Subject: desktop milling machines for our rental fleet

We rent workshop equipment to schools, studios and small firms. We want an enclosed three-axis desktop CNC milling machine for wood, plastics, circuit boards and soft metals, 1,000 a year. Hirers are often beginners. The machines get shoved along benches, run all day and come back full of dust and chips. They work indoors at 10 to 35 °C.

Closed, a machine may take up 500 mm in width, 550 in depth and 480 in height. It may weigh 35 kg, so that two people can carry it. The cutter must reach an area of 180 x 180 mm and move 65 mm in height, over a table that carries 5 kg of vice and stock. We need 2,000 mm/min across the table, 20,000 rpm at the cutter and a return to position within 0.05 mm. The feed must not stall against 100 N sideways at the collet nut.

It must take our ER11 collets (DIN 6499) with 3.175 mm shanks, and our vices and clamps, which use M6 screws. It runs from our 24 V, 240 W supply and a USB-B lead.

Hirers must see the work but not reach a turning cutter: once the enclosure is opened, the cutter stops within a second. The head must not sink when the power goes. The machine must find the length of a new cutter by itself. Windows and electronics fail first, so our workshop must be able to change them with ordinary hand tools, without upsetting the alignment.

We can pay 2,200 euros a machine. A small machine shop will build them. It has no money for dies or moulds, and one fitter assembles each machine.

**Design reasoning**

**What the cutter asks of the frame**

1. **Two load cases.** The brief's 100 N at the collet nut sizes guides and drives. A 130 W spindle gives 130 / (2π x 400 rev/s) = 0.05 N m at 24,000 rpm, or about 33 N at the edge of a 3.175 mm cutter. So 100 N stands for a blunt cutter or a beginner's feed rate. The table also carries 5 kg, about 50 N.

**Where the three motions go**

2. **The table moves front to back; the head moves across a fixed bridge and up and down.** A 214 mm table with 208 mm of travel sweeps 422 mm, which fits the 550 mm depth. A travelling bridge would be shorter, but its uprights, plate and shafts alone weigh about 5.3 kg before the head is added. An XY table under a column also fits, but the column reaches over the work as a cantilever, while a bridge is held at both ends. The moving table needs no cable.

3. **Travel is 203 x 203 x 76 mm.** Y has 2.5 mm more at each end, where the risers under the table meet the ends of the deck's slots. X runs on to the tool probe. Z has 20 mm more above the cutting room for parking.

**Guides: money where the head overhangs**

4. **X and Y run on 20 mm hardened shafts with ball bushings.** Profile rails would be stiffer, but need long milled seats, and the price is tight. Both axes span 394 mm, so all four shafts are alike. The worst 100 N cut for the bridge is fore and aft with the head down, the nut 100 mm below the lower X shaft: 100 x 210 / 110 = 191 N on that shaft. At mid-span it bends 191 x 394³ / (48 x 205,000 x 7,854) = 0.15 mm with free ends, or a quarter of that with clamped ends. The real seats lie between. A 16 mm shaft would bend 2.4 times as much.

5. **Z runs on two size 15 profile rails, 85 mm apart.** The carriage is milled anyway, so their seats cost one more set-up.

**Feeding against 100 N**

6. **Stepper actuators with the lead screw as their shaft.** At 0.22 N m, a 4 mm lead and 45% efficiency, thrust is 2π x 0.22 x 0.45 / 0.004 = 155 N, rated at 150 N. The cut plus an estimated 25 N of drag and acceleration needs 125 N. A toothed belt on a 12.7 mm pulley would give 0.45 / 0.00635 = 71 N even at standstill. At 635 rpm the screws give 2,540 mm/min; a 2 mm lead would give only 1,270.

7. **Z has that 2 mm lead.** Its slope is 2 / (π x 7) = 0.09, below the friction expected between acetal and steel, so the head stays up without power. It pushes with 200 N.

8. **Each screw is located at one end only.** The actuators have thrust bearings with 0.01 mm of end play, good for 330 N running against 150 N on X and Y and 200 N on Z, and for 600 N standing against peaks of 310 and 400 N. The far journal slides in a 625 bearing, which takes up heat growth. Sprung nuts take out backlash. Open-loop steppers keep the price down.

**A fast spindle from a slow motor**

9. **An 8,000 rpm brushless motor drives the spindle 3 to 1 by flat belt.** A motor in line would have to run at full cutter speed itself. The pulleys are 44 and 14 mm and crowned; slots in the motor's bracket give 4 mm for tension.

10. **Two sealed angular contact bearings stand 64 mm apart.** With 100 N acting 33 mm below the lower one, it carries 100 x 97 / 64 = 152 N. A threaded ring clamps their outer rings and leaves 0.2 mm round the shaft against chips.

**Keeping hands out and chips in**

11. **Sides of 13 mm bamboo plywood, a clear door and two windows of 3 mm acrylic.** The sides have room for a 3 mm window rebate and a 4.5 mm roof groove. They carry no guide, so the axes don't depend on them for alignment.

12. **A door switch lies in the spindle's enable line.** Opening the door brakes the spindle while the axes keep holding.

13. **A sprung pin beside the table finds the cutter's length.** It sinks up to 6 mm and trips an inductive switch head on.

**Wiring that moves, and wiring that doesn't**

14. **The boards stand behind the bridge plate in a gasketed box.** Soft pads lead the stepper drivers' heat into the plate. The spindle draws about 6.4 A and is limited to 7.7 A, or 185 W, which leaves 55 W for axes, logic and light.

15. **A 20-link drag chain takes three cables to the carriage.** The spindle cable then loops on to the slide. Leads from the base climb behind the right upright.

**Making 1,000 a year without dies**

- Frame, carriage, slide and table: 6061 aluminium, milled. Shaft seats and bearing or motor seat are cut in one set-up, so the axes align by machining.
- Deck, roof, rear panel and board cover: 5052 sheet, laser-cut, bent where needed.
- Motor bracket and chain arm: 2 mm stainless sheet, laser-cut and bent.
- Spindle shaft: 42CrMo4, turned, hardened and ground.
- Sides: routed. Windows and door: laser-cut, the door bent hot.
- Bought: actuators, bushings, rails, bearings, spindle motor, belt, collet, switches, chain, hinge and screws.

**Assembly by one fitter**

1. Fit the Y motor and shafts to the rear member, run the saddle on, and close the base with dowelled rails and front member.
2. Add probe, risers, deck and table.
3. Build the spindle cartridge and slide it into its warmed block.
4. Build the head on the carriage: rails, slide, Z drive, spindle motor, spindle, belt.
5. Close the bridge round the head; dowel and bolt it to the base.
6. Fit boards, seals and chain, then sides, fascia, roof and door.
7. Plug in the leads; close the board cover, then the rear panel.

For service, the rear panel and board cover give access to the boards. Each window has six screws on its inner face.

**Check against the brief**

- Size: met; 451 x 484 x 432 mm over screw heads and handle, within 500 x 550 x 480.
- Mass: met; specified at 27.2 kg. The parts may add up to some 2 kg more, still under 35.
- Cutting room: met; 203 x 203 x 76 mm for 180 x 180 x 65. The nut stops 25 mm above the table, so a shorter cutter needs a board under the stock.
- 5 kg on the table: to be tested at full feed.
- Feed against 100 N: met by calculation; 150 N against 125 N at full speed, with the drag still to be measured.
- Speeds: met; 2,540 mm/min for 2,000 and 24,000 rpm for 20,000.
- Return within 0.05 mm: to be tested.
- ER11, M6, 24 V, USB-B: met by the DIN 6499 seat, 13 M6 holes in the table, 24 V drives and a type B socket. The buyer must still say whether the supply's plug fits the two-pin GX16 inlet.
- 240 W: to be tested with every drive loaded; axes, logic and light must stay under 55 W.
- View of the work: met; clear door and two windows.
- No dies or moulds: met; the door needs only a bending form.
- One fitter a machine: to be tested on the first build. For 1,000 a year, some four a working day, the shop's hours must be worked out.
- Cutter stop within 1 s: to be tested; estimate 0.3 s.
- No reach to a turning cutter: not met; the door needs a lock that holds until standstill.
- Head without power: to be tested with a worn, oily screw.
- Cutter length: met by the probe, for cutters that stand at least 11 mm out of the nut.
- Windows and boards: met; neither locates an axis. Reach to the switches' screws is still to be tried.
- Dust and chips, shoves, all-day running, 10 to 35 °C: to be tested.
- 2,200 euros: not costed; parts and labour must be priced before release. Round shafts, open-loop steppers, shared parts and die-free processes serve it.

Trade-offs I accept, except where marked open:

- Under a full 100 N the shafts give, and the lever down to the collet more than doubles it at the cutter. Accurate finishing needs light cuts.
- The shafts have wipers but no bellows, and chips can fall through the deck's slots. Open: if the dust test shows wear, the slots need covers.
- Without encoders, lost steps show only at the next homing.
- Changing an X or Y actuator means opening the bridge or base.
- The door needs about 830 mm above the bench to swing. Open: it has no lock, and in 0.3 s a hand at ISO 13855's 1.6 m/s moves 480 mm, while the cutter is about 220 mm behind the door. A lock that holds until standstill must be added.
- Stock taller than 78 mm won't pass under the carriage and its screw heads.

design.py (build123d, millimetres) builds the pieces and their assembly, and ends with product, the parts list, where each made piece names the folder of its shop programs. Its other words: bodies: what moves as one, the first standing still; joins: how the copies of a body hold; joints: a tree, each at 0 in the pose drawn; holds_by: the pair that keeps a setting, or hand, or load; stops: copies that meet at the end of a range; loops: pins that close a linkage; couples: gears, screws, belts and cables; springs: their two ends; cables: drawn only; order: each copy with the way it comes from, and how far; show: about six seconds of the product at work; limp: a chain's hinge; carries: the load of its use; yearly: how many are made in a year; spec: the ratings, loads, sizes and flows of such a product; drives: what moves each axis; tools: tool points with their payload; unit: two parts of one bought reducer or screw; tolerances: datums, sizes and fits that matter, by piece. Part 1 of 4:

FILE: design.py
"""An enclosed three-axis desktop CNC mill with a fixed bridge, a moving table and a belt-driven ER11 spindle."""

import math
from typing import NamedTuple

from build123d import *


LEFT, RIGHT, FRONT, BACK, DOWN, UP = (-1, 0, 0), (1, 0, 0), (0, -1, 0), (0, 1, 0), (0, 0, -1), (0, 0, 1)
BOTH = (-1, 1)

# ---------------------------------------------------------------- standard holes and fasteners
PITCH = {3: 0.5, 4: 0.7, 5: 0.8, 6: 1.0}
CLEARANCE = {3: 3.4, 4: 4.5, 5: 5.3, 6: 6.6}
COUNTERBORE = {3: 6.5, 4: 8, 5: 10, 6: 11}
COUNTERSINK = 2.24  # ISO 10642 head, in diameters
DRILL_POINT = 0.3  # length of a 118 degree point, in diameters
LEAD_IN = 0.5
CAP_HEAD = {3: (5.5, 2.5), 4: (7, 3), 5: (8.5, 4), 6: (10, 5)}  # ISO 4762: head, key
BUTTON_HEAD = {3: (5.7, 2), 4: (7.6, 2.5), 5: (9.5, 3), 6: (10.5, 4)}  # ISO 7380: head, key
LOCK_WASHER = {3: (3.2, 5.5, 0.45), 4: (4.3, 7, 0.5)}  # ribbed, under the heads that clamp thin sheet: bore, outside, thickness


class Holes(NamedTuple):
    """Like holes in one face. kind: drill, clear, cbore, csk, tap, ream, recess (flat floor) or seat (bored, with a lead-in)."""

    kind: str
    size: float
    out: tuple
    points: list
    depth: float
    blind: bool = False

    @property
    def drill(self):
        if self.kind in ("clear", "cbore", "csk"):
            return CLEARANCE[self.size]
        if self.kind in ("tap", "ream"):
            return round(self.size - (PITCH[self.size] if self.kind == "tap" else 0.1), 1)
        return round(self.size, 2)

    @property
    def drill_depth(self):
        spare = 3 * PITCH[self.size] if self.kind == "tap" else 1 if self.kind == "ream" else 0
        return self.depth + spare * self.blind

    @property
    def sink(self):
        return self.size + 0.5 if self.kind == "cbore" else 0

    def seats(self, place, lift=0):
        """Where the screws' heads bear, with the piece at place."""
        return [place * Plane(p, z_dir=self.out).location * Pos(0, 0, lift - self.sink) for p in self.points]


class Pocket(NamedTuple):
    """A milled pocket between two corners, open toward out."""

    low: tuple
    high: tuple
    out: tuple
    radius: float = 0


class DowelSlot(NamedTuple):
    """Takes the second dowel of a pair. It points at the first one's hole, so it sets the angle and leaves their distance free."""

    out: tuple
    hole: tuple
    point: tuple
    depth: float
    blind: bool = False

    @property
    def plane(self):
        return Plane(self.point, x_dir=Vector(self.point) - Vector(self.hole), z_dir=self.out)


# ---------------------------------------------------------------- main sizes
WIDTH, DEPTH, HEIGHT = 445, 483, 432
SIDE_T = 13
HALF_IN = WIDTH / 2 - SIDE_T
PLATE_T = 12.5
HALF_SPAN = HALF_IN - PLATE_T  # the X and Y guides have the same clear span
WALL_MID = HALF_SPAN + PLATE_T / 2
MID_Y = DEPTH / 2
BASE_TOP, DECK_T = 65, 3
DECK_Z = BASE_TOP + DECK_T
SHEET_T, SHEET_R, ACRYLIC_T = 2, 2, 3
PANEL_HALF = HALF_IN - 0.3
TABLE_X, TABLE_Y = 7, 175
CARRIAGE_X, BRIDGE_Y, BRIDGE_Z = 13, 328, 260
SLIDE_Z = 303
SPINDLE_OFFSET, SPINDLE_Y = 5, 237
CUT_XY, CUT_Z = 203, 76
OVERTRAVEL = 2.5  # from the cutting room to a stop
Z_TRAVEL = CUT_Z + 20  # the head parks at its switch above the cutting room

# ---------------------------------------------------------------- guides and screw drives
SHAFT_D, SHAFT_SEAT = 20, 4
SHAFT_FIT_D = 19.99  # g6; sold ground, with a skin of 60 HRC
SHAFT_L = 2 * (HALF_SPAN + SHAFT_SEAT)
SHAFT_ENDS = [Holes("tap", 6, (0, 0, s), [(0, 0, s * SHAFT_L / 2)], 14, True) for s in BOTH]
BUSH_D, BUSH_L, BUSH_PROUD = 32, 42, 3.5  # LM20UU
BUSH_BORE = BUSH_D + 0.03  # room for retaining compound
BUSH_DEPTH = BUSH_L - BUSH_PROUD
RING_GROOVE, RING_GROOVE_W, RING_T = 33.7, 1.3, 1.2  # DIN 472 circlip for a 32 bore: the shoulder that each bushing is pushed home to
X_SHAFTS = 110
Y_SHAFTS, Y_AXIS_Z = 100, 36
NEMA, NEMA_HOLES, NEMA_PILOT = 42.3, 31, 22  # NEMA 17 face
STEPPER_L, STEPPER_SEAT = 40, 2
STEPPER_THREAD, ROTOR_D, ROTOR_Z, ROTOR_PLAY = 6, 24, (-30, -8), 0.01  # the rotor is locked between the actuator's own thrust bearings
STEPPER_FACE = HALF_SPAN + STEPPER_SEAT - STEPPER_L
NEMA_POINTS = [(a * NEMA_HOLES / 2, b * NEMA_HOLES / 2) for a in BOTH for b in BOTH]
NEMA_ROOM = NEMA / 2 + 0.15
SCREW_D, XY_LEAD, Z_LEAD = 8, 4, 2  # Tr8x4, and Tr8x2, which holds the head up without power
END_BEARING = (5, 16, 5)  # 625: bore, outside, width
END_SEAT = END_BEARING[1] - 0.01  # N7
END_FLOAT = 1  # each screw is located in its actuator alone; its far journal slides in the end bearing, which takes up length and heat
END_JOURNAL = END_BEARING[0] - 0.02  # greased, it slips into the bearing by hand: no press acts on the actuator's thrust bearings
XY_NUT, Z_NUT = (35, 27, 16), (24, 18, 12)  # flange, screw spacing, collar
NUT_FLANGE_T, NUT_L = 4, 24
SWITCH_L, SWITCH_W, SWITCH_H = 28, 16, 14  # inductive switch; its origin lies under the sensing spot
SWITCH_NOSE, SWITCH_SCREWS, SWITCH_GAP = 5, (8, 18), 1
SWITCH_HOLES = Holes("cbore", 3, UP, [(x, 0, SWITCH_H) for x in SWITCH_SCREWS], SWITCH_H)
STOP_PIN, DOWEL, SMALL_DOWEL, TABLE_DOWEL = (8, 28), (5, 16), (4, 12), (4, 28)  # ISO 2338 m6
TIGHT = 0.01  # the hole that keeps a pin is reamed this much under size
DOWEL_KEPT = SMALL_DOWEL[1] / 2
DOWEL_ROOM = DOWEL_KEPT + 0.5
DOWEL_SLOT_W, DOWEL_SLOT_L = SMALL_DOWEL[0] + 0.04, SMALL_DOWEL[0] + 1

# ---------------------------------------------------------------- base; origin of a member: foot of its inner face
MEMBER_Z = 5
MEMBER_H = BASE_TOP - MEMBER_Z
BASE_RAIL_H = 44
BASE_RAIL_Z = BASE_TOP - BASE_RAIL_H
BASE_SCREW_Z, BASE_DOWEL_Z = (29, 54), 46.5
SIDE_SCREW_Z = 40
PANEL_SCREW_X = (-170, -30, 170)
DECK_SCREW_X, DECK_SCREW_L = 184, 30  # from below, ending flush with the deck
BUTTON_X, BUTTON_Z, BUTTON_D = 139, 36, 19
PLUG_WAY, DOOR_WAY = 12, (168, 46)  # a hole that passes a finished lead's XH2 or XH3 plug; the door lead's, in the front member
AXIS_H = Y_AXIS_Z - MEMBER_Z
Y_SWITCH = (TABLE_X + 25, AXIS_H + 12)
AT_MEMBER = {end: Pos(0, MID_Y + end * HALF_SPAN, MEMBER_Z) for end in BOTH}


def member_holes(end):
    """The holes of the front (-1) or rear (1) member."""
    inner, outer, middle = (0, -end, 0), (0, end, 0), end * PLATE_T / 2
    shafts = [TABLE_X + s * Y_SHAFTS / 2 for s in BOTH]
    holes = {
        "shaft seats": Holes("seat", SHAFT_D, inner, [(x, 0, AXIS_H) for x in shafts], SHAFT_SEAT, True),
        "shaft screws": Holes("csk", 6, outer, [(x, end * PLATE_T, AXIS_H) for x in shafts], PLATE_T - SHAFT_SEAT),
        "rail screws": Holes("clear", 6, outer, [(s * WALL_MID, end * PLATE_T, z - MEMBER_Z) for s in BOTH for z in BASE_SCREW_Z], PLATE_T),
        "rail dowels": Holes("ream", SMALL_DOWEL[0], inner, [(s * WALL_MID, 0, BASE_DOWEL_Z - MEMBER_Z) for s in BOTH], DOWEL_ROOM, True),
        "deck": Holes("clear", 3, UP, [(s * DECK_SCREW_X, middle, MEMBER_H) for s in BOTH], DECK_SCREW_L - DECK_T),
        "deck screw heads": Holes("recess", COUNTERBORE[3], DOWN, [(s * DECK_SCREW_X, middle, 0) for s in BOTH], MEMBER_H + DECK_T - DECK_SCREW_L, True),
        "panel": Holes("tap", 3, DOWN, [(x, middle, 0) for x in PANEL_SCREW_X], 9, True),
        "left side": Holes("tap", 5, LEFT, [(-HALF_IN, middle, SIDE_SCREW_Z - MEMBER_Z)], 14, True),
        "right side": Holes("tap", 5, RIGHT, [(HALF_IN, middle, SIDE_SCREW_Z - MEMBER_Z)], 14, True),
    }
    if end > 0:
        return holes | {"motor": Holes("tap", 3, inner, [(TABLE_X + a, STEPPER_SEAT, AXIS_H + b) for a, b in NEMA_POINTS], PLATE_T - STEPPER_SEAT)}
    return holes | {
        "bearing relief": Holes("drill", 12, inner, [(TABLE_X, 0, AXIS_H)], PLATE_T),
        "bearing seat": Holes("seat", END_SEAT, inner, [(TABLE_X, 0, AXIS_H)], END_BEARING[2], True),
        "button way": Holes("recess", 26, inner, [(BUTTON_X, 0, BUTTON_Z - MEMBER_Z)], PLATE_T),
        "door lead": Holes("drill", PLUG_WAY, inner, [(DOOR_WAY[0], 0, DOOR_WAY[1] - MEMBER_Z)], PLATE_T),
        "switch": Holes("tap", 3, inner, [(Y_SWITCH[0], 0, Y_SWITCH[1] - z) for z in SWITCH_SCREWS], PLATE_T),
    }


MEMBER_POCKET = Pocket((TABLE_X - NEMA_ROOM, 0, AXIS_H - NEMA_ROOM), (TABLE_X + NEMA_ROOM, STEPPER_SEAT, AXIS_H + NEMA_ROOM), FRONT, 3.5)
UPRIGHT_FRONT, UPRIGHT_REAR, UPRIGHT_H = 298, 391, 300
UPRIGHT_SCREW_Y = (321, 368)
UPRIGHT_DOWEL_Y = {1: 307, -1: 382}  # the right dowel stands in a hole, the left in a cross slot: they square the bridge and leave its span free
PROBE_X, PROBE_SCREW_Z, PROBE_SCREWS = 131, 48, 16
CABLE_WAY, RAIL_CLIP_Y, RAIL_CLIP_Z = (394, 416), (150, 290), 37
AT_BASE_RAIL = {hand: Pos(hand * WALL_MID, MID_Y, BASE_RAIL_Z) for hand in BOTH}
BASE_RAIL_HOLES = {
    "front": Holes("tap", 6, FRONT, [(0, -HALF_SPAN, z - BASE_RAIL_Z) for z in BASE_SCREW_Z], 15, True),
    "rear": Holes("tap", 6, BACK, [(0, HALF_SPAN, z - BASE_RAIL_Z) for z in BASE_SCREW_Z], 15, True),
    "upright screws": Holes("clear", 6, DOWN, [(0, y - MID_Y, 0) for y in UPRIGHT_SCREW_Y], BASE_RAIL_H),
    "front dowel": Holes("ream", SMALL_DOWEL[0] - TIGHT, FRONT, [(0, -HALF_SPAN, BASE_DOWEL_Z - BASE_RAIL_Z)], DOWEL_KEPT, True),
    "rear dowel": Holes("ream", SMALL_DOWEL[0] - TIGHT, BACK, [(0, HALF_SPAN, BASE_DOWEL_Z - BASE_RAIL_Z)], DOWEL_KEPT, True),
    "upright dowel": Holes("ream", SMALL_DOWEL[0], UP, [(0, UPRIGHT_DOWEL_Y[1] - MID_Y, BASE_RAIL_H)], DOWEL_ROOM, True),
    "clips": Holes("tap", 3, LEFT, [(-PLATE_T / 2, y - MID_Y, RAIL_CLIP_Z - BASE_RAIL_Z) for y in RAIL_CLIP_Y], 8, True),
    "probe screws": Holes("cbore", 4, RIGHT, [(PLATE_T / 2, SPINDLE_Y - MID_Y + s * PROBE_SCREWS / 2, PROBE_SCREW_Z - BASE_RAIL_Z) for s in BOTH], PLATE_T),
}
BASE_RAIL_NOTCH = Pocket((-PLATE_T / 2, CABLE_WAY[0] - MID_Y, BASE_RAIL_H - 12), (PLATE_T / 2, CABLE_WAY[1] - MID_Y, BASE_RAIL_H), UP)
DOWEL_SLOT = [UPRIGHT_DOWEL_Y[-1] - MID_Y + s * DOWEL_SLOT_W / 2 for s in BOTH]
BASE_RAIL_SLOT = Pocket((-PLATE_T / 2, DOWEL_SLOT[0], BASE_RAIL_H - DOWEL_ROOM), (PLATE_T / 2, DOWEL_SLOT[1], BASE_RAIL_H), UP)

# ---------------------------------------------------------------- table; origin of the saddle: its middle, on the screw
SADDLE_W, SADDLE_L, SADDLE_H = 160, 112, 42
TABLE_W, TABLE_L, TABLE_T, TABLE_Z = 208, 214, 9.5, 70
RISERS, RISER_W, RISER_FRONT, RISER_REAR = 145, 10, -56, 94
RISER_H = TABLE_Z - Y_AXIS_Z - SADDLE_H / 2
RISER_SCREW_Y, RISER_DOWEL_Y = (-50, 0, 50), -39
RISER_OUTLINE = [(s * RISER_W / 2, y, 4) for s, y in ((-1, RISER_FRONT), (1, RISER_FRONT), (1, RISER_REAR), (-1, RISER_REAR))]
Y_RANGE = tuple(SPINDLE_Y - TABLE_Y + s * (CUT_XY / 2 + OVERTRAVEL) for s in BOTH)
TARGET_PROUD = TABLE_Y + Y_RANGE[0] - SADDLE_L / 2 - (MID_Y - HALF_SPAN) - SWITCH_H - SWITCH_GAP
CHANNEL, NUT_ROOM, NUT_ROOM_L = 7, 9.5, 32  # half widths of the screw's channel and the nut's room; the room's length
AT_SADDLE, AT_TABLE = Pos(TABLE_X, TABLE_Y, Y_AXIS_Z), Pos(TABLE_X, TABLE_Y, TABLE_Z)
SADDLE_POCKETS = {
    "screw channel": Pocket((-CHANNEL, -SADDLE_L / 2, -SADDLE_H / 2), (CHANNEL, SADDLE_L / 2, CHANNEL), DOWN),
    "nut room": Pocket((-NUT_ROOM, -SADDLE_L / 2 - 6, -SADDLE_H / 2), (NUT_ROOM, NUT_ROOM_L - SADDLE_L / 2, NUT_ROOM), DOWN, 5.5),
}
SADDLE_HOLES = {
    "bushing bores": Holes("seat", BUSH_BORE, FRONT, [(s * Y_SHAFTS / 2, -SADDLE_L / 2, 0) for s in BOTH], SADDLE_L),
    "nut recess": Holes("recess", XY_NUT[0] + 1, FRONT, [(0, -SADDLE_L / 2, 0)], NUT_FLANGE_T, True),
    "nut": Holes("tap", 3, FRONT, [(s * XY_NUT[1] / 2, NUT_FLANGE_T - SADDLE_L / 2, 0) for s in BOTH], 8, True),
    "switch target": Holes("ream", STOP_PIN[0] - TIGHT, FRONT, [(Y_SWITCH[0] - TABLE_X, -SADDLE_L / 2, Y_SWITCH[1] - AXIS_H)], STOP_PIN[1] - TARGET_PROUD, True),
    "risers": Holes("tap", 4, UP, [(s * RISERS / 2, y, SADDLE_H / 2) for s in BOTH for y in RISER_SCREW_Y], 9, True),
    "dowels": Holes("ream", TABLE_DOWEL[0] - TIGHT, UP, [(s * RISERS / 2, RISER_DOWEL_Y, SADDLE_H / 2) for s in BOTH], 8, True),
}
SADDLE_GROOVES = [Plane((s * Y_SHAFTS / 2, e * (SADDLE_L / 2 - BUSH_DEPTH), 0), x_dir=UP, z_dir=(0, -e, 0)) for e in BOTH for s in BOTH]
RISER_HOLES = {
    "screws": Holes("clear", 4, UP, [(0, y, RISER_H) for y in RISER_SCREW_Y], RISER_H),
    "dowel": Holes("ream", TABLE_DOWEL[0], UP, [(0, RISER_DOWEL_Y, RISER_H)], RISER_H),
}
TABLE_CORNERS, JIG_X, JIG_PITCH = 92, -19.5, 39
TABLE_OUTLINE = [(a * TABLE_W / 2, b * TABLE_L / 2, 2) for a, b in ((-1, -1), (1, -1), (1, 1), (-1, 1))]
TABLE_HOLES = {
    "riser screws": Holes("cbore", 4, UP, [(s * RISERS / 2, y, TABLE_T) for s in BOTH for y in RISER_SCREW_Y], TABLE_T),
    "dowels": Holes("ream", TABLE_DOWEL[0], UP, [(s * RISERS / 2, RISER_DOWEL_Y, TABLE_T) for s in BOTH], TABLE_T),
    "wasteboard": Holes("tap", 6, UP, [(a * TABLE_CORNERS, b * TABLE_CORNERS, TABLE_T) for a in BOTH for b in BOTH], TABLE_T),
    "jig": Holes("tap", 6, UP, [(JIG_X + s * RISERS / 2, k * JIG_PITCH, TABLE_T) for s in BOTH for k in (-1, 0, 1)], TABLE_T),
    "vice": Holes("tap", 6, UP, [(x, 0, TABLE_T) for x in (JIG_X - JIG_PITCH, JIG_X + JIG_PITCH, TABLE_CORNERS)], TABLE_T),
}

# ---------------------------------------------------------------- deck and fascia; the slots' ends stop the table
FASCIA_Y, FASCIA_H, FASCIA_T = 6, 63, 3
FASCIA_LEG = 40
SLOT_W, PROBE_HOLE = 12, 12
AT_DECK, AT_FASCIA = Pos(0, MID_Y, BASE_TOP), Pos(0, FASCIA_Y, BASE_TOP - FASCIA_H)
REAR_Y = 477
DECK_NOTCH, DECK_WAY = HALF_SPAN - 0.3, HALF_SPAN - 5
DECK_OUTLINE = [(x, y - MID_Y) for x, y in (
    (-PANEL_HALF, FASCIA_Y), (PANEL_HALF, FASCIA_Y), (PANEL_HALF, UPRIGHT_FRONT - 0.3), (DECK_NOTCH, UPRIGHT_FRONT - 0.3), (DECK_NOTCH, UPRIGHT_REAR),
    (DECK_WAY, UPRIGHT_REAR), (DECK_WAY, CABLE_WAY[1]), (PANEL_HALF, CABLE_WAY[1]), (PANEL_HALF, REAR_Y - 0.3), (-PANEL_HALF, REAR_Y - 0.3),
    (-PANEL_HALF, UPRIGHT_REAR + 0.3), (-DECK_NOTCH, UPRIGHT_REAR + 0.3), (-DECK_NOTCH, UPRIGHT_FRONT - 0.3), (-PANEL_HALF, UPRIGHT_FRONT - 0.3))]
SLOT_ENDS = (TABLE_Y + Y_RANGE[0] + RISER_FRONT - MID_Y, TABLE_Y + Y_RANGE[1] + RISER_REAR - MID_Y)
DECK_SLOTS = [[(TABLE_X + s * RISERS / 2 + a * SLOT_W / 2, SLOT_ENDS[k], 4) for a, k in ((-1, 0), (1, 0), (1, 1), (-1, 1))] for s in BOTH]
DECK_SCREWS = Holes("tap", 3, UP, [(s * DECK_SCREW_X, end * WALL_MID, DECK_T) for end in BOTH for s in BOTH], DECK_T)
DOOR_LEAD = (198.5, 24.5)  # under the door switch; it passes the lead's XH2 plug
DECK_LEAD = Holes("drill", 10, UP, [(DOOR_LEAD[0], DOOR_LEAD[1] - MID_Y, DECK_T)], DECK_T)
DECK_PROBE = Holes("drill", PROBE_HOLE, UP, [(PROBE_X, SPINDLE_Y - MID_Y, DECK_T)], DECK_T)
FASCIA_HOLES = {
    "screws": Holes("csk", 3, DOWN, [(x, MID_Y - WALL_MID - FASCIA_Y, 0) for x in PANEL_SCREW_X], FASCIA_T),
    "button": Holes("drill", BUTTON_D + 0.5, FRONT, [(BUTTON_X, 0, BUTTON_Z - BASE_TOP + FASCIA_H)], FASCIA_T),
}

# ---------------------------------------------------------------- tool probe; origin: on the pin, at the guide's underside
PROBE_D, PROBE_TOP = 9, 99
PROBE_Z, PROBE_GUIDE_H, PROBE_TRAVEL = 32, 32, 6
PROBE_STEM, PROBE_SHOULDER, PROBE_FLOOR, PROBE_TAIL = 4, 17, 3, 3
PROBE_PLAY = 0.04
CLIP_GROOVE, CLIP_T = 3.2, 0.6  # DIN 6799
PROBE_SWITCH_W, PROBE_SWITCH_L, PROBE_SWITCH_SCREWS = 8, 25, (9, 17)
PROBE_SWITCH_GAP = 0.3  # the stem's end comes head on at the switch, trips it about 1.3 away and stops here
PROBE_SHELF, PROBE_SHELF_T = -PROBE_TAIL - PROBE_TRAVEL - PROBE_SWITCH_GAP - PROBE_SWITCH_W, 5
PROBE_LEFT, PROBE_LEG, PROBE_FRONT = -11, (6, 14), -12
WIPER_D, WIPER_T, WIPER_SEAT = 16, 2.5, 1  # a felt washer under the deck keeps chips out of the guide
PROBE_SPRING = (0.6, 7, 19)  # wire, outside, free length
PROBE_REACH = HALF_SPAN - PROBE_X
PROBE_BACK, PROBE_LOW = PROBE_SWITCH_L - PROBE_SWITCH_W / 2, PROBE_SHELF - PROBE_SHELF_T
AT_PROBE = Pos(PROBE_X, SPINDLE_Y, PROBE_Z)
PROBE_OUTLINE = [(PROBE_LEFT, PROBE_LOW), (PROBE_LEG[1], PROBE_LOW), (PROBE_LEG[1], 0), (PROBE_REACH, 0), (PROBE_REACH, PROBE_GUIDE_H), (PROBE_LEFT, PROBE_GUIDE_H)]
PROBE_THROAT = Pocket((PROBE_LEFT, PROBE_FRONT, PROBE_SHELF), (PROBE_LEG[0], PROBE_BACK, 0), LEFT)
PROBE_HOLES = {
    "stem": Holes("drill", PROBE_STEM + 0.3, UP, [(0, 0, PROBE_GUIDE_H)], PROBE_GUIDE_H),
    "spring room": Holes("recess", 7.5, UP, [(0, 0, PROBE_GUIDE_H)], PROBE_GUIDE_H - PROBE_FLOOR, True),
    "wiper": Holes("recess", WIPER_D, UP, [(0, 0, PROBE_GUIDE_H)], WIPER_SEAT, True),
    "guide": Holes("seat", PROBE_D, UP, [(0, 0, PROBE_GUIDE_H - WIPER_SEAT)], PROBE_GUIDE_H - WIPER_SEAT - PROBE_SHOULDER + PROBE_TRAVEL, True),
    "rail": Holes("tap", 4, RIGHT, [(PROBE_REACH, s * PROBE_SCREWS / 2, PROBE_SCREW_Z - PROBE_Z) for s in BOTH], 10, True),
    "switch": Holes("clear", 3, DOWN, [(0, y, PROBE_LOW) for y in PROBE_SWITCH_SCREWS], PROBE_SHELF_T),
}
PIN_R, PIN_TOP = (PROBE_D - PROBE_PLAY) / 2, PROBE_TOP - PROBE_Z
PROBE_PIN = [(PROBE_STEM / 2 - 0.4, -PROBE_TAIL), (PROBE_STEM / 2, 0.4 - PROBE_TAIL), (PROBE_STEM / 2, PROBE_SHOULDER), (PIN_R - 0.3, PROBE_SHOULDER), (PIN_R, PROBE_SHOULDER + 0.3), (PIN_R, PIN_TOP - 0.5), (PIN_R - 0.5, PIN_TOP)]

# ---------------------------------------------------------------- bridge; origin of an upright: foot of its inner face, under the shafts
X_SCREW_BACK = 7  # the screw lies behind the shafts
BRIDGE_H = BRIDGE_Z - BASE_TOP
BACK_Y, BACK_T, BACK_Z, BACK_H = 366, 10, 258, 140
BACK_SCREW_Z = (-57, -19, 19, 57)
UPRIGHT_SIDE_SCREWS = [(337, 76), (337, 342)]
AT_UPRIGHT = {hand: Pos(hand * HALF_SPAN, BRIDGE_Y, BASE_TOP) for hand in BOTH}
AT_BACK = Pos(0, BACK_Y, BACK_Z)


def upright_holes(hand):
    """The holes of the left (-1) or right (1) upright."""
    inner, outer, middle = (-hand, 0, 0), (hand, 0, 0), hand * PLATE_T / 2
    shafts = [BRIDGE_H + s * X_SHAFTS / 2 for s in BOTH]
    holes = {
        "shaft seats": Holes("seat", SHAFT_D, inner, [(0, 0, z) for z in shafts], SHAFT_SEAT, True),
        "side": Holes("tap", 5, inner, [(0, y - BRIDGE_Y, z - BASE_TOP) for y, z in UPRIGHT_SIDE_SCREWS], PLATE_T),
        "shaft screws": Holes("csk", 6, outer, [(hand * PLATE_T, 0, z) for z in shafts], PLATE_T - SHAFT_SEAT),
        "plate screws": Holes("cbore", 5, outer, [(hand * PLATE_T, BACK_Y + BACK_T / 2 - BRIDGE_Y, BACK_Z - BASE_TOP + z) for z in BACK_SCREW_Z], PLATE_T),
        "foot": Holes("tap", 6, DOWN, [(middle, y - BRIDGE_Y, 0) for y in UPRIGHT_SCREW_Y], 18, True),
        "dowel": Holes("ream", SMALL_DOWEL[0] - TIGHT, DOWN, [(middle, UPRIGHT_DOWEL_Y[hand] - BRIDGE_Y, 0)], DOWEL_KEPT, True),
    }
    if hand > 0:
        return holes | {"motor": Holes("tap", 3, inner, [(STEPPER_SEAT, X_SCREW_BACK + a, BRIDGE_H + b) for a, b in NEMA_POINTS], PLATE_T - STEPPER_SEAT)}
    return holes | {
        "bearing relief": Holes("drill", 12, inner, [(0, X_SCREW_BACK, BRIDGE_H)], PLATE_T),
        "bearing seat": Holes("seat", END_SEAT, inner, [(0, X_SCREW_BACK, BRIDGE_H)], END_BEARING[2], True),
    }


UPRIGHT_POCKET = Pocket((0, X_SCREW_BACK - NEMA_ROOM, BRIDGE_H - NEMA_ROOM), (STEPPER_SEAT, X_SCREW_BACK + NEMA_ROOM, BRIDGE_H + NEMA_ROOM), LEFT, 3.5)

# ---------------------------------------------------------------- carriage; origin: midway between the shafts
CARRIAGE_W, CARRIAGE_T, CARRIAGE_LOW, CARRIAGE_TOP = 124, 44, -93, 95
CW, CT = CARRIAGE_W / 2, CARRIAGE_T / 2
RAILS, RAIL_W, RAIL_H, RAIL_END, RAIL_PITCH = 85, 15, 15, 20, 60  # size 15 profile rail
RAIL_L = CARRIAGE_TOP - CARRIAGE_LOW - 1
RAIL_SCREW_Z = [RAIL_END + k * RAIL_PITCH for k in range(3)]
RAIL_HOLES = Holes("cbore", 4, FRONT, [(0, -RAIL_H, z) for z in RAIL_SCREW_Z], RAIL_H)
RAIL_SHOULDER = 1
RUNNER_W, RUNNER_L, RUNNER_H, RUNNER_PITCH, RUNNER_THREAD = 34, 61, 28, 26, 5  # HGH15CA
RUNNER_POINTS = [(a * RUNNER_PITCH / 2, b * RUNNER_PITCH / 2) for a in BOTH for b in BOTH]
Z_SCREW_Y = -CT - RUNNER_H / 2
NUT_BLOCK_W, NUT_BLOCK_D, NUT_BLOCK_H, NUT_BLOCK_Z, NUT_BLOCK_SCREWS, NUT_BLOCK_DOWELS = 40, 25, 16, 15, 30, 15
Z_STOP_X = 16
Z_STOP_Z = [SLIDE_Z + NUT_BLOCK_Z - BRIDGE_Z + s * (NUT_BLOCK_H + DOWEL[0]) / 2 - Z_TRAVEL * (s < 0) for s in BOTH]
TOP_T, TOP_FRONT = 9, -63
TOP_SCREWS, TOP_DOWELS = [(a * 48, b * 12) for a in BOTH for b in BOTH], [(s * 56, 0) for s in BOTH]
FOOT_W, FOOT_T, FOOT_FRONT, FOOT_REAR = 38, 6.5, -47, -2
FOOT_SCREWS, FOOT_DOWELS = [(s * 7, -9) for s in BOTH], [(s * 14, -17) for s in BOTH]
ARM_X, ARM_W, ARM_SCREW_Z, ARM_SCREWS = -8, 30, 82, 16
Z_SWITCH, TOP_CLIP = (24, -54), (25, -2)
END_PIN_Z, END_PIN_PROUD = -31, 4  # the carriage's stop against the right upright
HOME_RELIEF = 4.5  # the X switch trips on this step's edge with the spindle at x = 134: 3 past the probe, 2 short of the stop
X_RANGE = (TABLE_X - CUT_XY / 2 - OVERTRAVEL - SPINDLE_OFFSET - CARRIAGE_X, HALF_SPAN - CW - END_PIN_PROUD - CARRIAGE_X)  # 203 over the table, then on to the probe
AT_CARRIAGE = Pos(CARRIAGE_X, BRIDGE_Y, BRIDGE_Z)
AT_TOP, AT_FOOT = AT_CARRIAGE * Pos(0, 0, CARRIAGE_TOP), AT_CARRIAGE * Pos(0, 0, CARRIAGE_LOW)
AT_RAILS = [AT_CARRIAGE * Pos(s * RAILS / 2, -CT, CARRIAGE_LOW) for s in BOTH]
CARRIAGE_POCKETS = {
    "motor notch": Pocket((24, -15.5, -23), (CW + 8, CT, 23), BACK, 7.5),
    "screw channel": Pocket((-CW, X_SCREW_BACK - CHANNEL, -CHANNEL), (CW, CT, CHANNEL), BACK),
    "nut room": Pocket((-CW - 6, X_SCREW_BACK - NUT_ROOM, -NUT_ROOM), (NUT_ROOM_L - CW, CT, NUT_ROOM), BACK, 5.5),
    "switch relief": Pocket((CW - HOME_RELIEF, CT - 6, 15), (CW + 8, CT, 46.5), BACK, 3.5),
    "left rail seat": Pocket((-CW, -CT - RAIL_SHOULDER, CARRIAGE_LOW), ((RAIL_W - RAILS) / 2, -CT, CARRIAGE_TOP), FRONT),
    "right rail seat": Pocket(((RAILS - RAIL_W) / 2, -CT - RAIL_SHOULDER, CARRIAGE_LOW), (CW, -CT, CARRIAGE_TOP), FRONT),
}
CARRIAGE_HOLES = {
    "bushing bores": Holes("seat", BUSH_BORE, LEFT, [(-CW, 0, s * X_SHAFTS / 2) for s in BOTH], CARRIAGE_W),
    "nut recess": Holes("recess", XY_NUT[0] + 1, LEFT, [(-CW, X_SCREW_BACK, 0)], NUT_FLANGE_T, True),
    "nut": Holes("tap", 3, LEFT, [(NUT_FLANGE_T - CW, X_SCREW_BACK, s * XY_NUT[1] / 2) for s in BOTH], 8, True),
    "rails": Holes("tap", 4, FRONT, [(s * RAILS / 2, -CT, CARRIAGE_LOW + z) for s in BOTH for z in RAIL_SCREW_Z], 7, True),
    "stop pins": Holes("ream", DOWEL[0] - TIGHT, FRONT, [(Z_STOP_X, -CT - RAIL_SHOULDER, z) for z in Z_STOP_Z], 9, True),
    "top plate": Holes("tap", 4, UP, [(x, y, CARRIAGE_TOP) for x, y in TOP_SCREWS], 10, True),
    "dowels": Holes("ream", SMALL_DOWEL[0] - TIGHT, UP, [(x, y, CARRIAGE_TOP) for x, y in TOP_DOWELS], 6, True),
    "foot plate": Holes("tap", 4, DOWN, [(x, y, CARRIAGE_LOW) for x, y in FOOT_SCREWS], 12, True),
    "foot dowels": Holes("ream", SMALL_DOWEL[0] - TIGHT, DOWN, [(x, y, CARRIAGE_LOW) for x, y in FOOT_DOWELS], DOWEL_KEPT, True),
    "end pin": Holes("ream", DOWEL[0] - TIGHT, RIGHT, [(CW, 0, END_PIN_Z)], DOWEL[1] - END_PIN_PROUD, True),
    "chain arm": Holes("tap", 4, BACK, [(ARM_X + s * ARM_SCREWS / 2, CT, ARM_SCREW_Z) for s in BOTH], 10, True),
}
CARRIAGE_GROOVES = [Plane((e * (CW - BUSH_DEPTH), 0, s * X_SHAFTS / 2), x_dir=UP, z_dir=(-e, 0, 0)) for e in BOTH for s in BOTH]
TOP_OUTLINE = [(-CW, TOP_FRONT, 3), (CW, TOP_FRONT, 3), (CW, CT), (-CW, CT)]
TOP_SLOT = DowelSlot(UP, *[(x, y, TOP_T) for x, y in TOP_DOWELS], TOP_T)
TOP_HOLES = {
    "screws": Holes("cbore", 4, UP, [(x, y, TOP_T) for x, y in TOP_SCREWS], TOP_T),
    "dowel": Holes("ream", SMALL_DOWEL[0], UP, [TOP_SLOT.hole], TOP_T),
    "motor pilot": Holes("seat", NEMA_PILOT + 0.05, UP, [(0, Z_SCREW_Y, TOP_T)], TOP_T),
    "motor": Holes("cbore", 3, DOWN, [(a, Z_SCREW_Y + b, 0) for a, b in NEMA_POINTS], TOP_T),
    "switch": Holes("tap", 3, UP, [(Z_SWITCH[0] + x, Z_SWITCH[1], TOP_T) for x in SWITCH_SCREWS], TOP_T),
    "clip": Holes("tap", 3, UP, [(*TOP_CLIP, TOP_T)], TOP_T),
}
FOOT_OUTLINE = [(-FOOT_W / 2, FOOT_FRONT, 3), (FOOT_W / 2, FOOT_FRONT, 3), (FOOT_W / 2, FOOT_REAR, 3), (-FOOT_W / 2, FOOT_REAR, 3)]
FOOT_SLOT = DowelSlot(UP, *[(x, y, 0) for x, y in FOOT_DOWELS], FOOT_T)
FOOT_HOLES = {
    "journal way": Holes("drill", 6.5, UP, [(0, Z_SCREW_Y, 0)], FOOT_T),
    "bearing relief": Holes("recess", 13, UP, [(0, Z_SCREW_Y, 0)], END_BEARING[2] + 0.4, True),  # its floor lies just clear of the inner ring and shields it from chips
    "bearing seat": Holes("seat", END_SEAT, UP, [(0, Z_SCREW_Y, 0)], END_BEARING[2], True),
    "dowel": Holes("ream", SMALL_DOWEL[0], UP, [FOOT_SLOT.hole], FOOT_T),
    "screws": Holes("clear", 4, DOWN, [(x, y, -FOOT_T) for x, y in FOOT_SCREWS], FOOT_T),
}
Z_SCREW_L = CARRIAGE_TOP + TOP_T - CARRIAGE_LOW

# ---------------------------------------------------------------- slide; origin: middle of its back, level with the runners
SLIDE_T, SLIDE_LOW, SLIDE_TOP = 12, -54, 36
BLOCK_W, BLOCK_D, BLOCK_H, BLOCK_Z = 48, 34, 81, 223
BOSS_T, BOSS_RIGHT = 12, 25
BOSS_LEFT, BOSS_TOP = SPINDLE_OFFSET - BLOCK_W / 2, BLOCK_Z + BLOCK_H - SLIDE_Z
BLOCK_SCREWS, BLOCK_SCREW_Z = 29, 51
BLOCK_SIDE_HOLES = [(-4, 36), (12, 63)]
BLOCK_DOWELS = [(-BLOCK_SCREWS / 2, 72), (BLOCK_SCREWS / 2, 34)]
BRACKET_SCREWS = [(-44, -8), (-44, 17)]
SLIDE_CLIP = (42, 31)
AT_SLIDE = Pos(CARRIAGE_X, BRIDGE_Y - CT - RUNNER_H, SLIDE_Z)
AT_NUT_BLOCK = AT_SLIDE * Pos(0, 0, NUT_BLOCK_Z)
SLIDE_SLOT = DowelSlot(BACK, *[(s * NUT_BLOCK_DOWELS / 2, 0, NUT_BLOCK_Z) for s in BOTH], DOWEL_ROOM, True)
SLIDE_HOLES = {
    "runner screws": Holes("cbore", 4, FRONT, [(s * RAILS / 2 + a, -SLIDE_T, b) for s in BOTH for a, b in RUNNER_POINTS], SLIDE_T),
    "nut block screws": Holes("cbore", 4, FRONT, [(s * NUT_BLOCK_SCREWS / 2, -SLIDE_T, NUT_BLOCK_Z) for s in BOTH], SLIDE_T),
    "nut block dowel": Holes("ream", SMALL_DOWEL[0], BACK, [SLIDE_SLOT.hole], DOWEL_ROOM, True),
    "bracket": Holes("tap", 4, FRONT, [(x, -SLIDE_T, z) for x, z in BRACKET_SCREWS], SLIDE_T),
    "clip": Holes("tap", 3, FRONT, [(SLIDE_CLIP[0], -SLIDE_T, SLIDE_CLIP[1])], SLIDE_T),
    "block": Holes("tap", 5, FRONT, [(SPINDLE_OFFSET + s * BLOCK_SCREWS / 2, -SLIDE_T - BOSS_T, BLOCK_Z + BLOCK_SCREW_Z - SLIDE_Z) for s in BOTH], 14, True),
    "dowels": Holes("ream", SMALL_DOWEL[0] - TIGHT, FRONT, [(SPINDLE_OFFSET + x, -SLIDE_T - BOSS_T, BLOCK_Z + z - SLIDE_Z) for x, z in BLOCK_DOWELS], 6, True),
}
NUT_BLOCK_HOLES = {
    "nut room": Holes("drill", Z_NUT[2] + 0.3, UP, [(0, RUNNER_H / 2, NUT_BLOCK_H / 2)], NUT_BLOCK_H),
    "nut": Holes("tap", 3, UP, [(s * Z_NUT[1] / 2, RUNNER_H / 2, NUT_BLOCK_H / 2) for s in BOTH], 8, True),
    "slide": Holes("tap", 4, FRONT, [(s * NUT_BLOCK_SCREWS / 2, 0, 0) for s in BOTH], 10, True),
    "dowels": Holes("ream", SMALL_DOWEL[0] - TIGHT, FRONT, [(s * NUT_BLOCK_DOWELS / 2, 0, 0) for s in BOTH], DOWEL_KEPT, True),
}

# ---------------------------------------------------------------- spindle; origin: on its axis, at the block's underside
AT_SPINDLE = Pos(CARRIAGE_X + SPINDLE_OFFSET, SPINDLE_Y, BLOCK_Z)
SPINDLE_BEARING = (10, 22, 6)  # 71900 angular contact, sealed and greased for life, back to back
BEARING_Z, BLOCK_LIP_D = (8, 72), 19
SPINDLE_SEAT, SPINDLE_SEAT_FIT = SPINDLE_BEARING[1] - 0.01, "H5"  # tight when cold, so that the aluminium still guides the rings when it runs warm
SPACER_L = BEARING_Z[1] - BEARING_Z[0] - SPINDLE_BEARING[2]
INNER_SPACER, OUTER_SPACER = (10.03, 13.5), (19, 21.96)  # bore, outside; ground as a pair for the bearings' preload
RETAINER_THREAD, RETAINER_PITCH, RETAINER_THREAD_L = 24, 1, 5
RETAINER_NOSE, RETAINER_BORE, RETAINER_RELIEF = 21.8, 16.4, 19  # the narrow gap to the shaft keeps chips out
RETAINER_PINS = Holes("drill", 2, DOWN, [(s * 9.9, 0, 0) for s in BOTH], 3, True)  # for a pin spanner
BLOCK_SLOT = DowelSlot(BACK, *[(x, BLOCK_D / 2, z) for x, z in BLOCK_DOWELS], 7, True)
BLOCK_HOLES = {
    "lip": Holes("drill", BLOCK_LIP_D, DOWN, [(0, 0, 0)], BLOCK_H),
    "bearing bore": Holes("seat", SPINDLE_SEAT, DOWN, [(0, 0, 0)], BEARING_Z[1] + SPINDLE_BEARING[2], True),
    "retainer core": Holes("recess", RETAINER_THREAD - RETAINER_PITCH, DOWN, [(0, 0, 0)], BEARING_Z[0], True),
    "screws": Holes("cbore", 5, FRONT, [(s * BLOCK_SCREWS / 2, -BLOCK_D / 2, BLOCK_SCREW_Z) for s in BOTH], BLOCK_D),
    "dowel": Holes("ream", SMALL_DOWEL[0], BACK, [BLOCK_SLOT.hole], BLOCK_SLOT.depth, True),
    "side": Holes("tap", 3, LEFT, [(-BLOCK_W / 2, y, z) for y, z in BLOCK_SIDE_HOLES], 3.5, True),
}
BLOCK_THREAD_L = RETAINER_THREAD_L + 1.5 * RETAINER_PITCH
NOSE_Z, NOSE_THREAD, FINE_PITCH, NOSE_THREAD_L, NOSE_RELIEF = -16, 14, 0.75, 7.5, 1.5  # ER11 nose, M14 x 0.75
ER_MOUTH, ER_THROAT, ER_ANGLE, ER_DEPTH = 11, 7.5, 8, 18  # ER11 seat, DIN 6499
ER_TAPER_L = (ER_MOUTH - ER_THROAT) / 2 / math.tan(math.radians(ER_ANGLE))
COLLET_PROUD = 6.3
COLLAR_D, FLATS_AF, FLATS_Z = 16, 13, (-6, -1)
LOCK_Z, LOCK_NUT_H, PULLEY_Z, PULLEY_SEAT, SHAFT_TOP = 78, 4, 84, 6, 105
SET_FLAT, SLIP = 0.5, 0.02  # depth of a set screw's flat; play of a pulley on its shaft
JOURNAL_R, SEAT_R = SPINDLE_BEARING[0] / 2, (PULLEY_SEAT - SLIP) / 2
SHOULDER_R, WHEEL_RELIEF_R, JOURNAL_Z = INNER_SPACER[1] / 2, JOURNAL_R - 0.2, BEARING_Z[0] + 1  # a groove between shoulder and journal takes the grinding wheel's corner
SHAFT_TAIL = [(COLLAR_D / 2, BEARING_Z[0] - 1.5), (SHOULDER_R, BEARING_Z[0] - 1.5), (SHOULDER_R, BEARING_Z[0]), (WHEEL_RELIEF_R, BEARING_Z[0]), (WHEEL_RELIEF_R, JOURNAL_Z), (JOURNAL_R, JOURNAL_Z),
              (JOURNAL_R, PULLEY_Z - 0.6), (JOURNAL_R - 0.6, PULLEY_Z), (SEAT_R, PULLEY_Z), (SEAT_R, SHAFT_TOP - 0.5), (SEAT_R - 0.5, SHAFT_TOP)]

# ---------------------------------------------------------------- spindle motor and belt; origin: on the motor's axis, on top of the bracket
MOTOR_X, MOTOR_Y, MOTOR_Z = -33, -49, 31  # from the slide's origin
AT_MOTOR = AT_SLIDE * Pos(MOTOR_X, MOTOR_Y, MOTOR_Z)
MOTOR_D, MOTOR_STACK, MOTOR_L = 57, (20, 47), 69
MOTOR_FLANGE, MOTOR_FLANGE_T, MOTOR_HOLES = 66, 4, 53
MOTOR_PILOT, MOTOR_SHAFT, MOTOR_SHAFT_L, MOTOR_MAGNET = 25, 8, 27, 28
MOTOR_POINTS = [(a * MOTOR_HOLES / 2, b * MOTOR_HOLES / 2) for a in BOTH for b in BOTH]
BRACKET_LEFT, BRACKET_RIGHT, BRACKET_FRONT, BRACKET_R = -35, 35, -34, 4
BRACKET_BACK = -SLIDE_T - MOTOR_Y
BRACKET_DROP, BRACKET_STEP = 50, (13, 26)  # the leg's length; where it steps round the spindle block
TENSION = 4  # the slots' travel, which sets the belt
BIG_PULLEY, SMALL_PULLEY = (44, 20, MOTOR_SHAFT), (14, 14, PULLEY_SEAT)  # track, hub, bore: 3 to 1
PULLEY_H, PULLEY_HUB, PULLEY_RIM, SET_SCREW_Z = 21, 11, 1.5, 6
TRACK_W, CROWN_W, CROWN = 8, 5.8, 0.2  # both tracks are crowned, which centres the belt 1 clear of each rim
TRACK_Z = (PULLEY_HUB + PULLEY_H) / 2
SLINGER_D, SLINGER_T, SLINGER_GAP = 25, 4, 0.3  # the spindle pulley's skirt roofs the lock nut and throws dust off the block's bore
SLINGER_Z = BLOCK_H + SLINGER_GAP - PULLEY_Z
BELT_W, BELT_T = 6, 0.8
AT_BIG_PULLEY = AT_MOTOR * Pos(0, 0, BLOCK_Z + PULLEY_Z - SLIDE_Z - MOTOR_Z)

# ---------------------------------------------------------------- drag chain, lying on its side on the bridge plate
LINK_PITCH, LINK_T, LINK_H, LINK_WALL = 20, 15, 25, 1.5
CHAIN_Y, CHAIN_Z = BACK_Y + BACK_T / 2, BACK_Z + BACK_H / 2 + LINK_H / 2
CHAIN_R, CHAIN_START = 28, 148  # bend radius, first pin
CHAIN_LINKS, ROLLING_LINKS = 20, range(10, 20)  # the others stay straight on the bridge plate and at the carriage
LINK_SWING = (-2, 45)  # a link bends one way only: its back plate meets the next one's
ANCHOR_L, ANCHOR_SCREWS = 48, (17, 29)
CHAIN_END_L, CHAIN_END_SCREWS, CHAIN_END_PAD = 32, (14, 26), 4
ARM_Z = CHAIN_Z + LINK_H / 2 + CHAIN_END_PAD
ARM_REACH, ARM_DROP = CHAIN_Y + 2 * CHAIN_R - BRIDGE_Y - CT, 22
ARM_L = ARM_REACH + 8
AT_ANCHOR = Pos(CHAIN_START, CHAIN_Y, CHAIN_Z)
AT_ARM = Pos(CARRIAGE_X + ARM_X, BRIDGE_Y + CT, ARM_Z)
AT_CHAIN_END = Pos(CARRIAGE_X + ARM_X - sum(CHAIN_END_SCREWS) / 2, CHAIN_Y + 2 * CHAIN_R, CHAIN_Z)
ARM_HOLES = {
    "carriage screws": Holes("clear", 4, BACK, [(s * ARM_SCREWS / 2, SHEET_T, BRIDGE_Z + ARM_SCREW_Z - ARM_Z) for s in BOTH], SHEET_T),
    "chain screws": Holes("clear", 3, UP, [(x - sum(CHAIN_END_SCREWS) / 2, ARM_REACH, SHEET_T) for x in CHAIN_END_SCREWS], SHEET_T),
}
CABLE_D, CLIP_REACH = 8, 10

# ---------------------------------------------------------------- boards on the back of the bridge plate
BOARD_T, BOARD_H, BOARD_LIFT, BOARD_MARGIN = 1.6, 100, 8, 5
CONTROLLER_W, CONTROLLER_X, DRIVER_W, DRIVER_X = 160, -55, 90, 80
AT_CONTROLLER, AT_DRIVER = (Plane((x, BACK_Y + BACK_T + BOARD_LIFT, BACK_Z), x_dir=LEFT, z_dir=BACK).location for x in (CONTROLLER_X, DRIVER_X))
CONTROLLER_HOLES = Holes("drill", 3.2, UP, [(k * (CONTROLLER_W / 2 - BOARD_MARGIN), s * (BOARD_H / 2 - BOARD_MARGIN), BOARD_T) for k in (-1, 0, 1) for s in BOTH], BOARD_T)
DRIVER_HOLES = Holes("drill", 3.2, UP, [(k * (DRIVER_W / 2 - BOARD_MARGIN), s * (BOARD_H / 2 - BOARD_MARGIN), BOARD_T) for k in BOTH for s in BOTH], BOARD_T)
PLUGS = {"XH": (2.5, 4.9, 5.8, 7, 10), "VH": (3.96, 3.9, 8.5, 9.5, 16.5)}  # JST: pitch, ends, width, header's height, height with the plug
POWER_PIN_HOLE = 1.7  # JST VH
CONTROLLER_SOCKETS = {
    "X motor": ("XH4", -58, 43), "Z motor": ("XH4", -22, 43), "Y motor": ("XH4", 16, 43), "light": ("XH2", 42, 43),
    "X home": ("XH3", -60, -43), "Z home": ("XH3", -45, -43), "Y home": ("XH3", -30, -43), "probe": ("XH3", -15, -43),
    "door": ("XH2", 14, -43), "button": ("XH4", 32, -43), "USB": ("XH4", 60, -43), "supply": ("VH2", 68, 30),
    "spindle power": ("VH2", -70, 6), "spindle control": ("XH4", -70, -25),
}
STEPPER_CHIPS = {axis: (CONTROLLER_SOCKETS[f"{axis} motor"][1], CONTROLLER_SOCKETS[f"{axis} motor"][2] - 14) for axis in "XYZ"}
PAD_W, PAD_H, PAD_T = 25, 20, BOARD_LIFT + 1  # a soft pad behind each stepper driver leads its heat into the bridge plate; the board squeezes it by 1
DRIVER_SOCKETS = {"spindle motor": ("VH8", -14, 40), "power in": ("VH2", 30, 6), "control in": ("XH4", 30, -25)}
COVER_L, COVER_X, COVER_H, COVER_LIFT, COVER_GAP = 300, -5, 130, 70, 2  # a closed box against chips; its walls and the bridge plate shed the boards' 12 W
COVER_SEAM, COVER_RELIEF = 0.2, 0.5  # between two walls; from a bend to where its wall widens
GASKET_W, GASKET_T = 8, 3
ENTRY_H, ENTRY_LAND, SEAL_T, SEAL_BITE, SEAL_SLIT = 100, 10, 8, 1, 0.5  # each end wall is notched from its rim, and closes over a slit foam seal that holds the leads
ENTRY_Y = {-1: 420, 1: 428}
ENTRIES = {  # lead: diameter, height
    -1: {"supply": (5, 288), "USB": (4, 215)},
    1: {"spindle motor": (8, 298), "X motor": (4, 288), "Z motor": (5, 279), "Y motor": (4, 271), "light": (3, 263), "button": (4, 254), "door": (3, 246), "probe": (3, 238),
        "Y home": (3, 230), "Z home": (3, 222), "X home": (3, 215)},
}
STANDOFF_THREAD = {BOARD_LIFT: 5.5, COVER_LIFT: 8}
COVER_HOLES = Holes("clear", 3, BACK, [(a * (COVER_L / 2 - 10), SHEET_T, b * (COVER_H / 2 - 11)) for a in BOTH for b in BOTH], SHEET_T)
AT_COVER = Pos(COVER_X, BACK_Y + BACK_T + COVER_LIFT, BACK_Z)
SEAL_Y = BACK_Y + BACK_T + GASKET_T
SEAL_W, SEAL_H = COVER_LIFT - ENTRY_LAND + SEAL_BITE - GASKET_T, ENTRY_H + 2 * SEAL_BITE
AT_SEAL = {hand: Plane((COVER_X + hand * (COVER_L - SHEET_T) / 2 - SEAL_T / 2, SEAL_Y, BACK_Z), x_dir=BACK, z_dir=RIGHT).location for hand in BOTH}
X_SWITCH, X_LEAD = (190, 37), 157

X_PLUG_WAY = Pocket((HALF_SPAN - 19, -1, BRIDGE_Z - BACK_Z - 12), (HALF_SPAN + 8, BACK_T, BRIDGE_Z - BACK_Z + 12), BACK, 5.5)  # a finger reaches the X motor's socket from behind
X_STOP_X = CARRIAGE_X + X_RANGE[0] - CW - STOP_PIN[0] / 2
BACK_HOLES = {
    "left end": Holes("tap", 5, LEFT, [(-HALF_SPAN, BACK_T / 2, z) for z in BACK_SCREW_Z], 11, True),
    "right end": Holes("tap", 5, RIGHT, [(HALF_SPAN, BACK_T / 2, z) for z in BACK_SCREW_Z], 11, True),
    "chain": Holes("tap", 3, UP, [(CHAIN_START + x, BACK_T / 2, BACK_H / 2) for x in ANCHOR_SCREWS], 9, True),
    "boards": Holes("tap", 3, BACK, [(x - u, BACK_T, v) for x, holes in ((CONTROLLER_X, CONTROLLER_HOLES), (DRIVER_X, DRIVER_HOLES)) for u, v, _ in holes.points], 6, True),
    "cover": Holes("tap", 3, BACK, [(COVER_X + x, BACK_T, z) for x, _, z in COVER_HOLES.points], 6, True),
    "switch": Holes("tap", 3, BACK, [(X_SWITCH[0] - x, BACK_T, X_SWITCH[1]) for x in SWITCH_SCREWS], BACK_T),
    "switch lead": Holes("drill", PLUG_WAY, BACK, [(X_LEAD, BACK_T, X_SWITCH[1])], BACK_T),
    "stop pin": Holes("ream", STOP_PIN[0] - TIGHT, BACK, [(X_STOP_X, BACK_T, -58)], BACK_T),
}

# ---------------------------------------------------------------- enclosure; origin of a side: front foot of its inner face
SIDE_KNEE, SIDE_SHOULDER, ARCH_H = 345, 78, 20
SIDE_OUTLINE = [(0, 0, 2), (130, 0, 2), (146, ARCH_H, 8), (326, ARCH_H, 8), (342, 0, 2), (DEPTH, 0, 2), (DEPTH, HEIGHT, 2), (SIDE_SHOULDER, HEIGHT, 4), (0, SIDE_KNEE, 4)]
WINDOW_Y, WINDOW_Z, WINDOW_CORNER, WINDOW_R = (80, 258), (117, 349), 37, 10
PANE_LAP, PANE_SCREW_LAP = 12, 7


def window_outline(grow=0):
    (y0, y1), (z0, z1), r = (WINDOW_Y[0] - grow, WINDOW_Y[1] + grow), (WINDOW_Z[0] - grow, WINDOW_Z[1] + grow), WINDOW_R + grow / 4
    corner = WINDOW_CORNER + grow * (2 - math.sqrt(2))
    return [(y0, z0, r), (y1, z0, r), (y1, z1, r), (y0 + corner, z1, r), (y0, z1 - corner, 2 * r)]


PANE_SCREWS = [(sum(WINDOW_Y) / 2, z + s * PANE_SCREW_LAP) for z, s in zip(WINDOW_Z, BOTH)] + [(y + s * PANE_SCREW_LAP, z) for y, s in zip(WINDOW_Y, BOTH) for z in (161, 304)]
PANE_OUTLINE = [(y - WINDOW_Y[0], z - WINDOW_Z[0], r) for y, z, r in window_outline(PANE_LAP)]
PANE_HOLES = Holes("drill", 3, UP, [(y - WINDOW_Y[0], z - WINDOW_Z[0], ACRYLIC_T) for y, z in PANE_SCREWS], ACRYLIC_T)
PANE_REBATE = window_outline(PANE_LAP + 0.5)
ROOF_Z, HINGE_Y, HINGE_GAP = 424, 193, 2
TRIM_W, TRIM_H, TRIM_WALL = 7, 5, 1.5
GROOVE_DEPTH = 4.5
ROOF_HALF, ROOF_L = HALF_IN + GROOVE_DEPTH - TRIM_WALL, REAR_Y - TRIM_WALL - HINGE_Y - HINGE_GAP
REAR_TRIM_L = 2 * PANEL_HALF
TOP_RAIL_W, TOP_RAIL_T, TOP_RAIL_Z = 30, 12, 407
SIDE_SCREWS = [(MID_Y - WALL_MID, SIDE_SCREW_Z), (MID_Y + WALL_MID, SIDE_SCREW_Z), *UPRIGHT_SIDE_SCREWS, (REAR_Y - TOP_RAIL_W / 2, TOP_RAIL_Z)]
SENSOR_W, SENSOR_L, SENSOR_H, SENSOR_Y, SENSOR_Z = 17, 35, 22, 19, DECK_Z + 0.5
SENSOR_SCREWS = [(27, 4.5), (27, 17.5)]
AT_SIDE = {hand: Pos(hand * HALF_IN, 0, 0) for hand in BOTH}


def side_holes(hand):
    """The holes of the left (-1) or right (1) side."""
    inner = (-hand, 0, 0)
    holes = {
        "frame screws": Holes("drill", 5.5, inner, [(0, y, z) for y, z in SIDE_SCREWS], SIDE_T),
        "pane pilots": Holes("drill", 1.6, inner, [(hand * ACRYLIC_T, y, z) for y, z in PANE_SCREWS], 7, True),
    }
    return holes if hand < 0 else holes | {"door switch pilots": Holes("drill", 1.6, inner, [(0, SENSOR_Y + y, SENSOR_Z + z) for y, z in SENSOR_SCREWS], 9, True)}


GROOVE_Z = ROOF_Z - SHEET_T / 2
ROOF_GROOVE = [(y, GROOVE_Z + s * TRIM_H / 2, 2.4) for y, s in ((HINGE_Y - 1, -1), (DEPTH + 6, -1), (DEPTH + 6, 1), (HINGE_Y - 1, 1))]
HINGE_L, LEAF_W, LEAF_T, KNUCKLE_D, HINGE_PIN, KNUCKLES = 410, 16, 2, 5, 2.5, 15
HINGE_Z = ROOF_Z + KNUCKLE_D / 2
HINGE_SCREW_X, HINGE_SCREW_Y = (-180, -60, 60, 180), 10
AT_HINGE, AT_ROOF = Pos(0, HINGE_Y, HINGE_Z), Pos(0, HINGE_Y + HINGE_GAP, ROOF_Z - SHEET_T)
LEAF_HOLES = {way: Holes("csk", 3, UP, [(x, way * HINGE_SCREW_Y, LEAF_T - KNUCKLE_D / 2) for x in HINGE_SCREW_X], LEAF_T) for way in BOTH}
ROOF_HOLES = Holes("clear", 3, UP, [(x, HINGE_SCREW_Y - HINGE_GAP, SHEET_T) for x in HINGE_SCREW_X], SHEET_T)
LIGHT_L, LIGHT_W, LIGHT_H, LIGHT_Y = 360, 12, 5, 222
TAPE_W, TAPE_T = 10, 0.8  # foam tape between roof and light gives as the two grow apart
LIGHT_PLUG = (7, 8, 19)
LEAD_X, LEAD_Z, LEAD_CLIP_Y = 203, ROOF_Z - SHEET_T - LIGHT_H / 2, (260, 385)  # the light's lead under the roof
AT_LIGHT_PLUG = Pos(203, 428, 358) * Rot(20, 0, 0)
DOOR_W, DOOR_Y, DOOR_SLOPE, DOOR_R = 415, 12, 74, 4
DOOR_H, DOOR_TOP = ROOF_Z - DECK_Z, HINGE_Y - HINGE_GAP - DOOR_Y
DOOR_OPEN = 181.9  # past centre, lying on the roof's trims
AT_DOOR = Pos(0, DOOR_Y, DECK_Z)
HANDLE_L, HANDLE_W, HANDLE_WALL, HANDLE_Z = 76, 13, 3, 28
HANDLE_SCREWS, HANDLE_SCREW_DROP = 50, 7.5
DOOR_HOLES = {
    "hinge screws": Holes("drill", 4, UP, [(x, HINGE_Y - HINGE_SCREW_Y - DOOR_Y, DOOR_H) for x in HINGE_SCREW_X], ACRYLIC_T),
    "handle screws": Holes("drill", 3.6, BACK, [(s * HANDLE_SCREWS / 2, ACRYLIC_T, HANDLE_Z - HANDLE_SCREW_DROP) for s in BOTH], ACRYLIC_T),
}
STRIP_L, STRIP_W, STRIP_T = 400, 12, 4  # a tapped bar under the door spreads the hinge screws' grip on the acrylic
STRIP_HOLES = Holes("tap", 3, UP, [(x, 0, STRIP_T / 2) for x in HINGE_SCREW_X], STRIP_T)
HANDLE_HOLES = Holes("tap", 3, BACK, [(s * HANDLE_SCREWS / 2, HANDLE_W / 2, -HANDLE_SCREW_DROP) for s in BOTH], HANDLE_WALL)
MAGNET, MAGNET_X, MAGNET_Z = (14, 2, 17), 199, 12
REAR_H, REAR_FLANGE = 422.5, 40
AT_REAR, AT_TOP_RAIL = Pos(0, REAR_Y, MEMBER_Z - SHEET_T), Pos(0, REAR_Y - TOP_RAIL_W / 2, TOP_RAIL_Z)
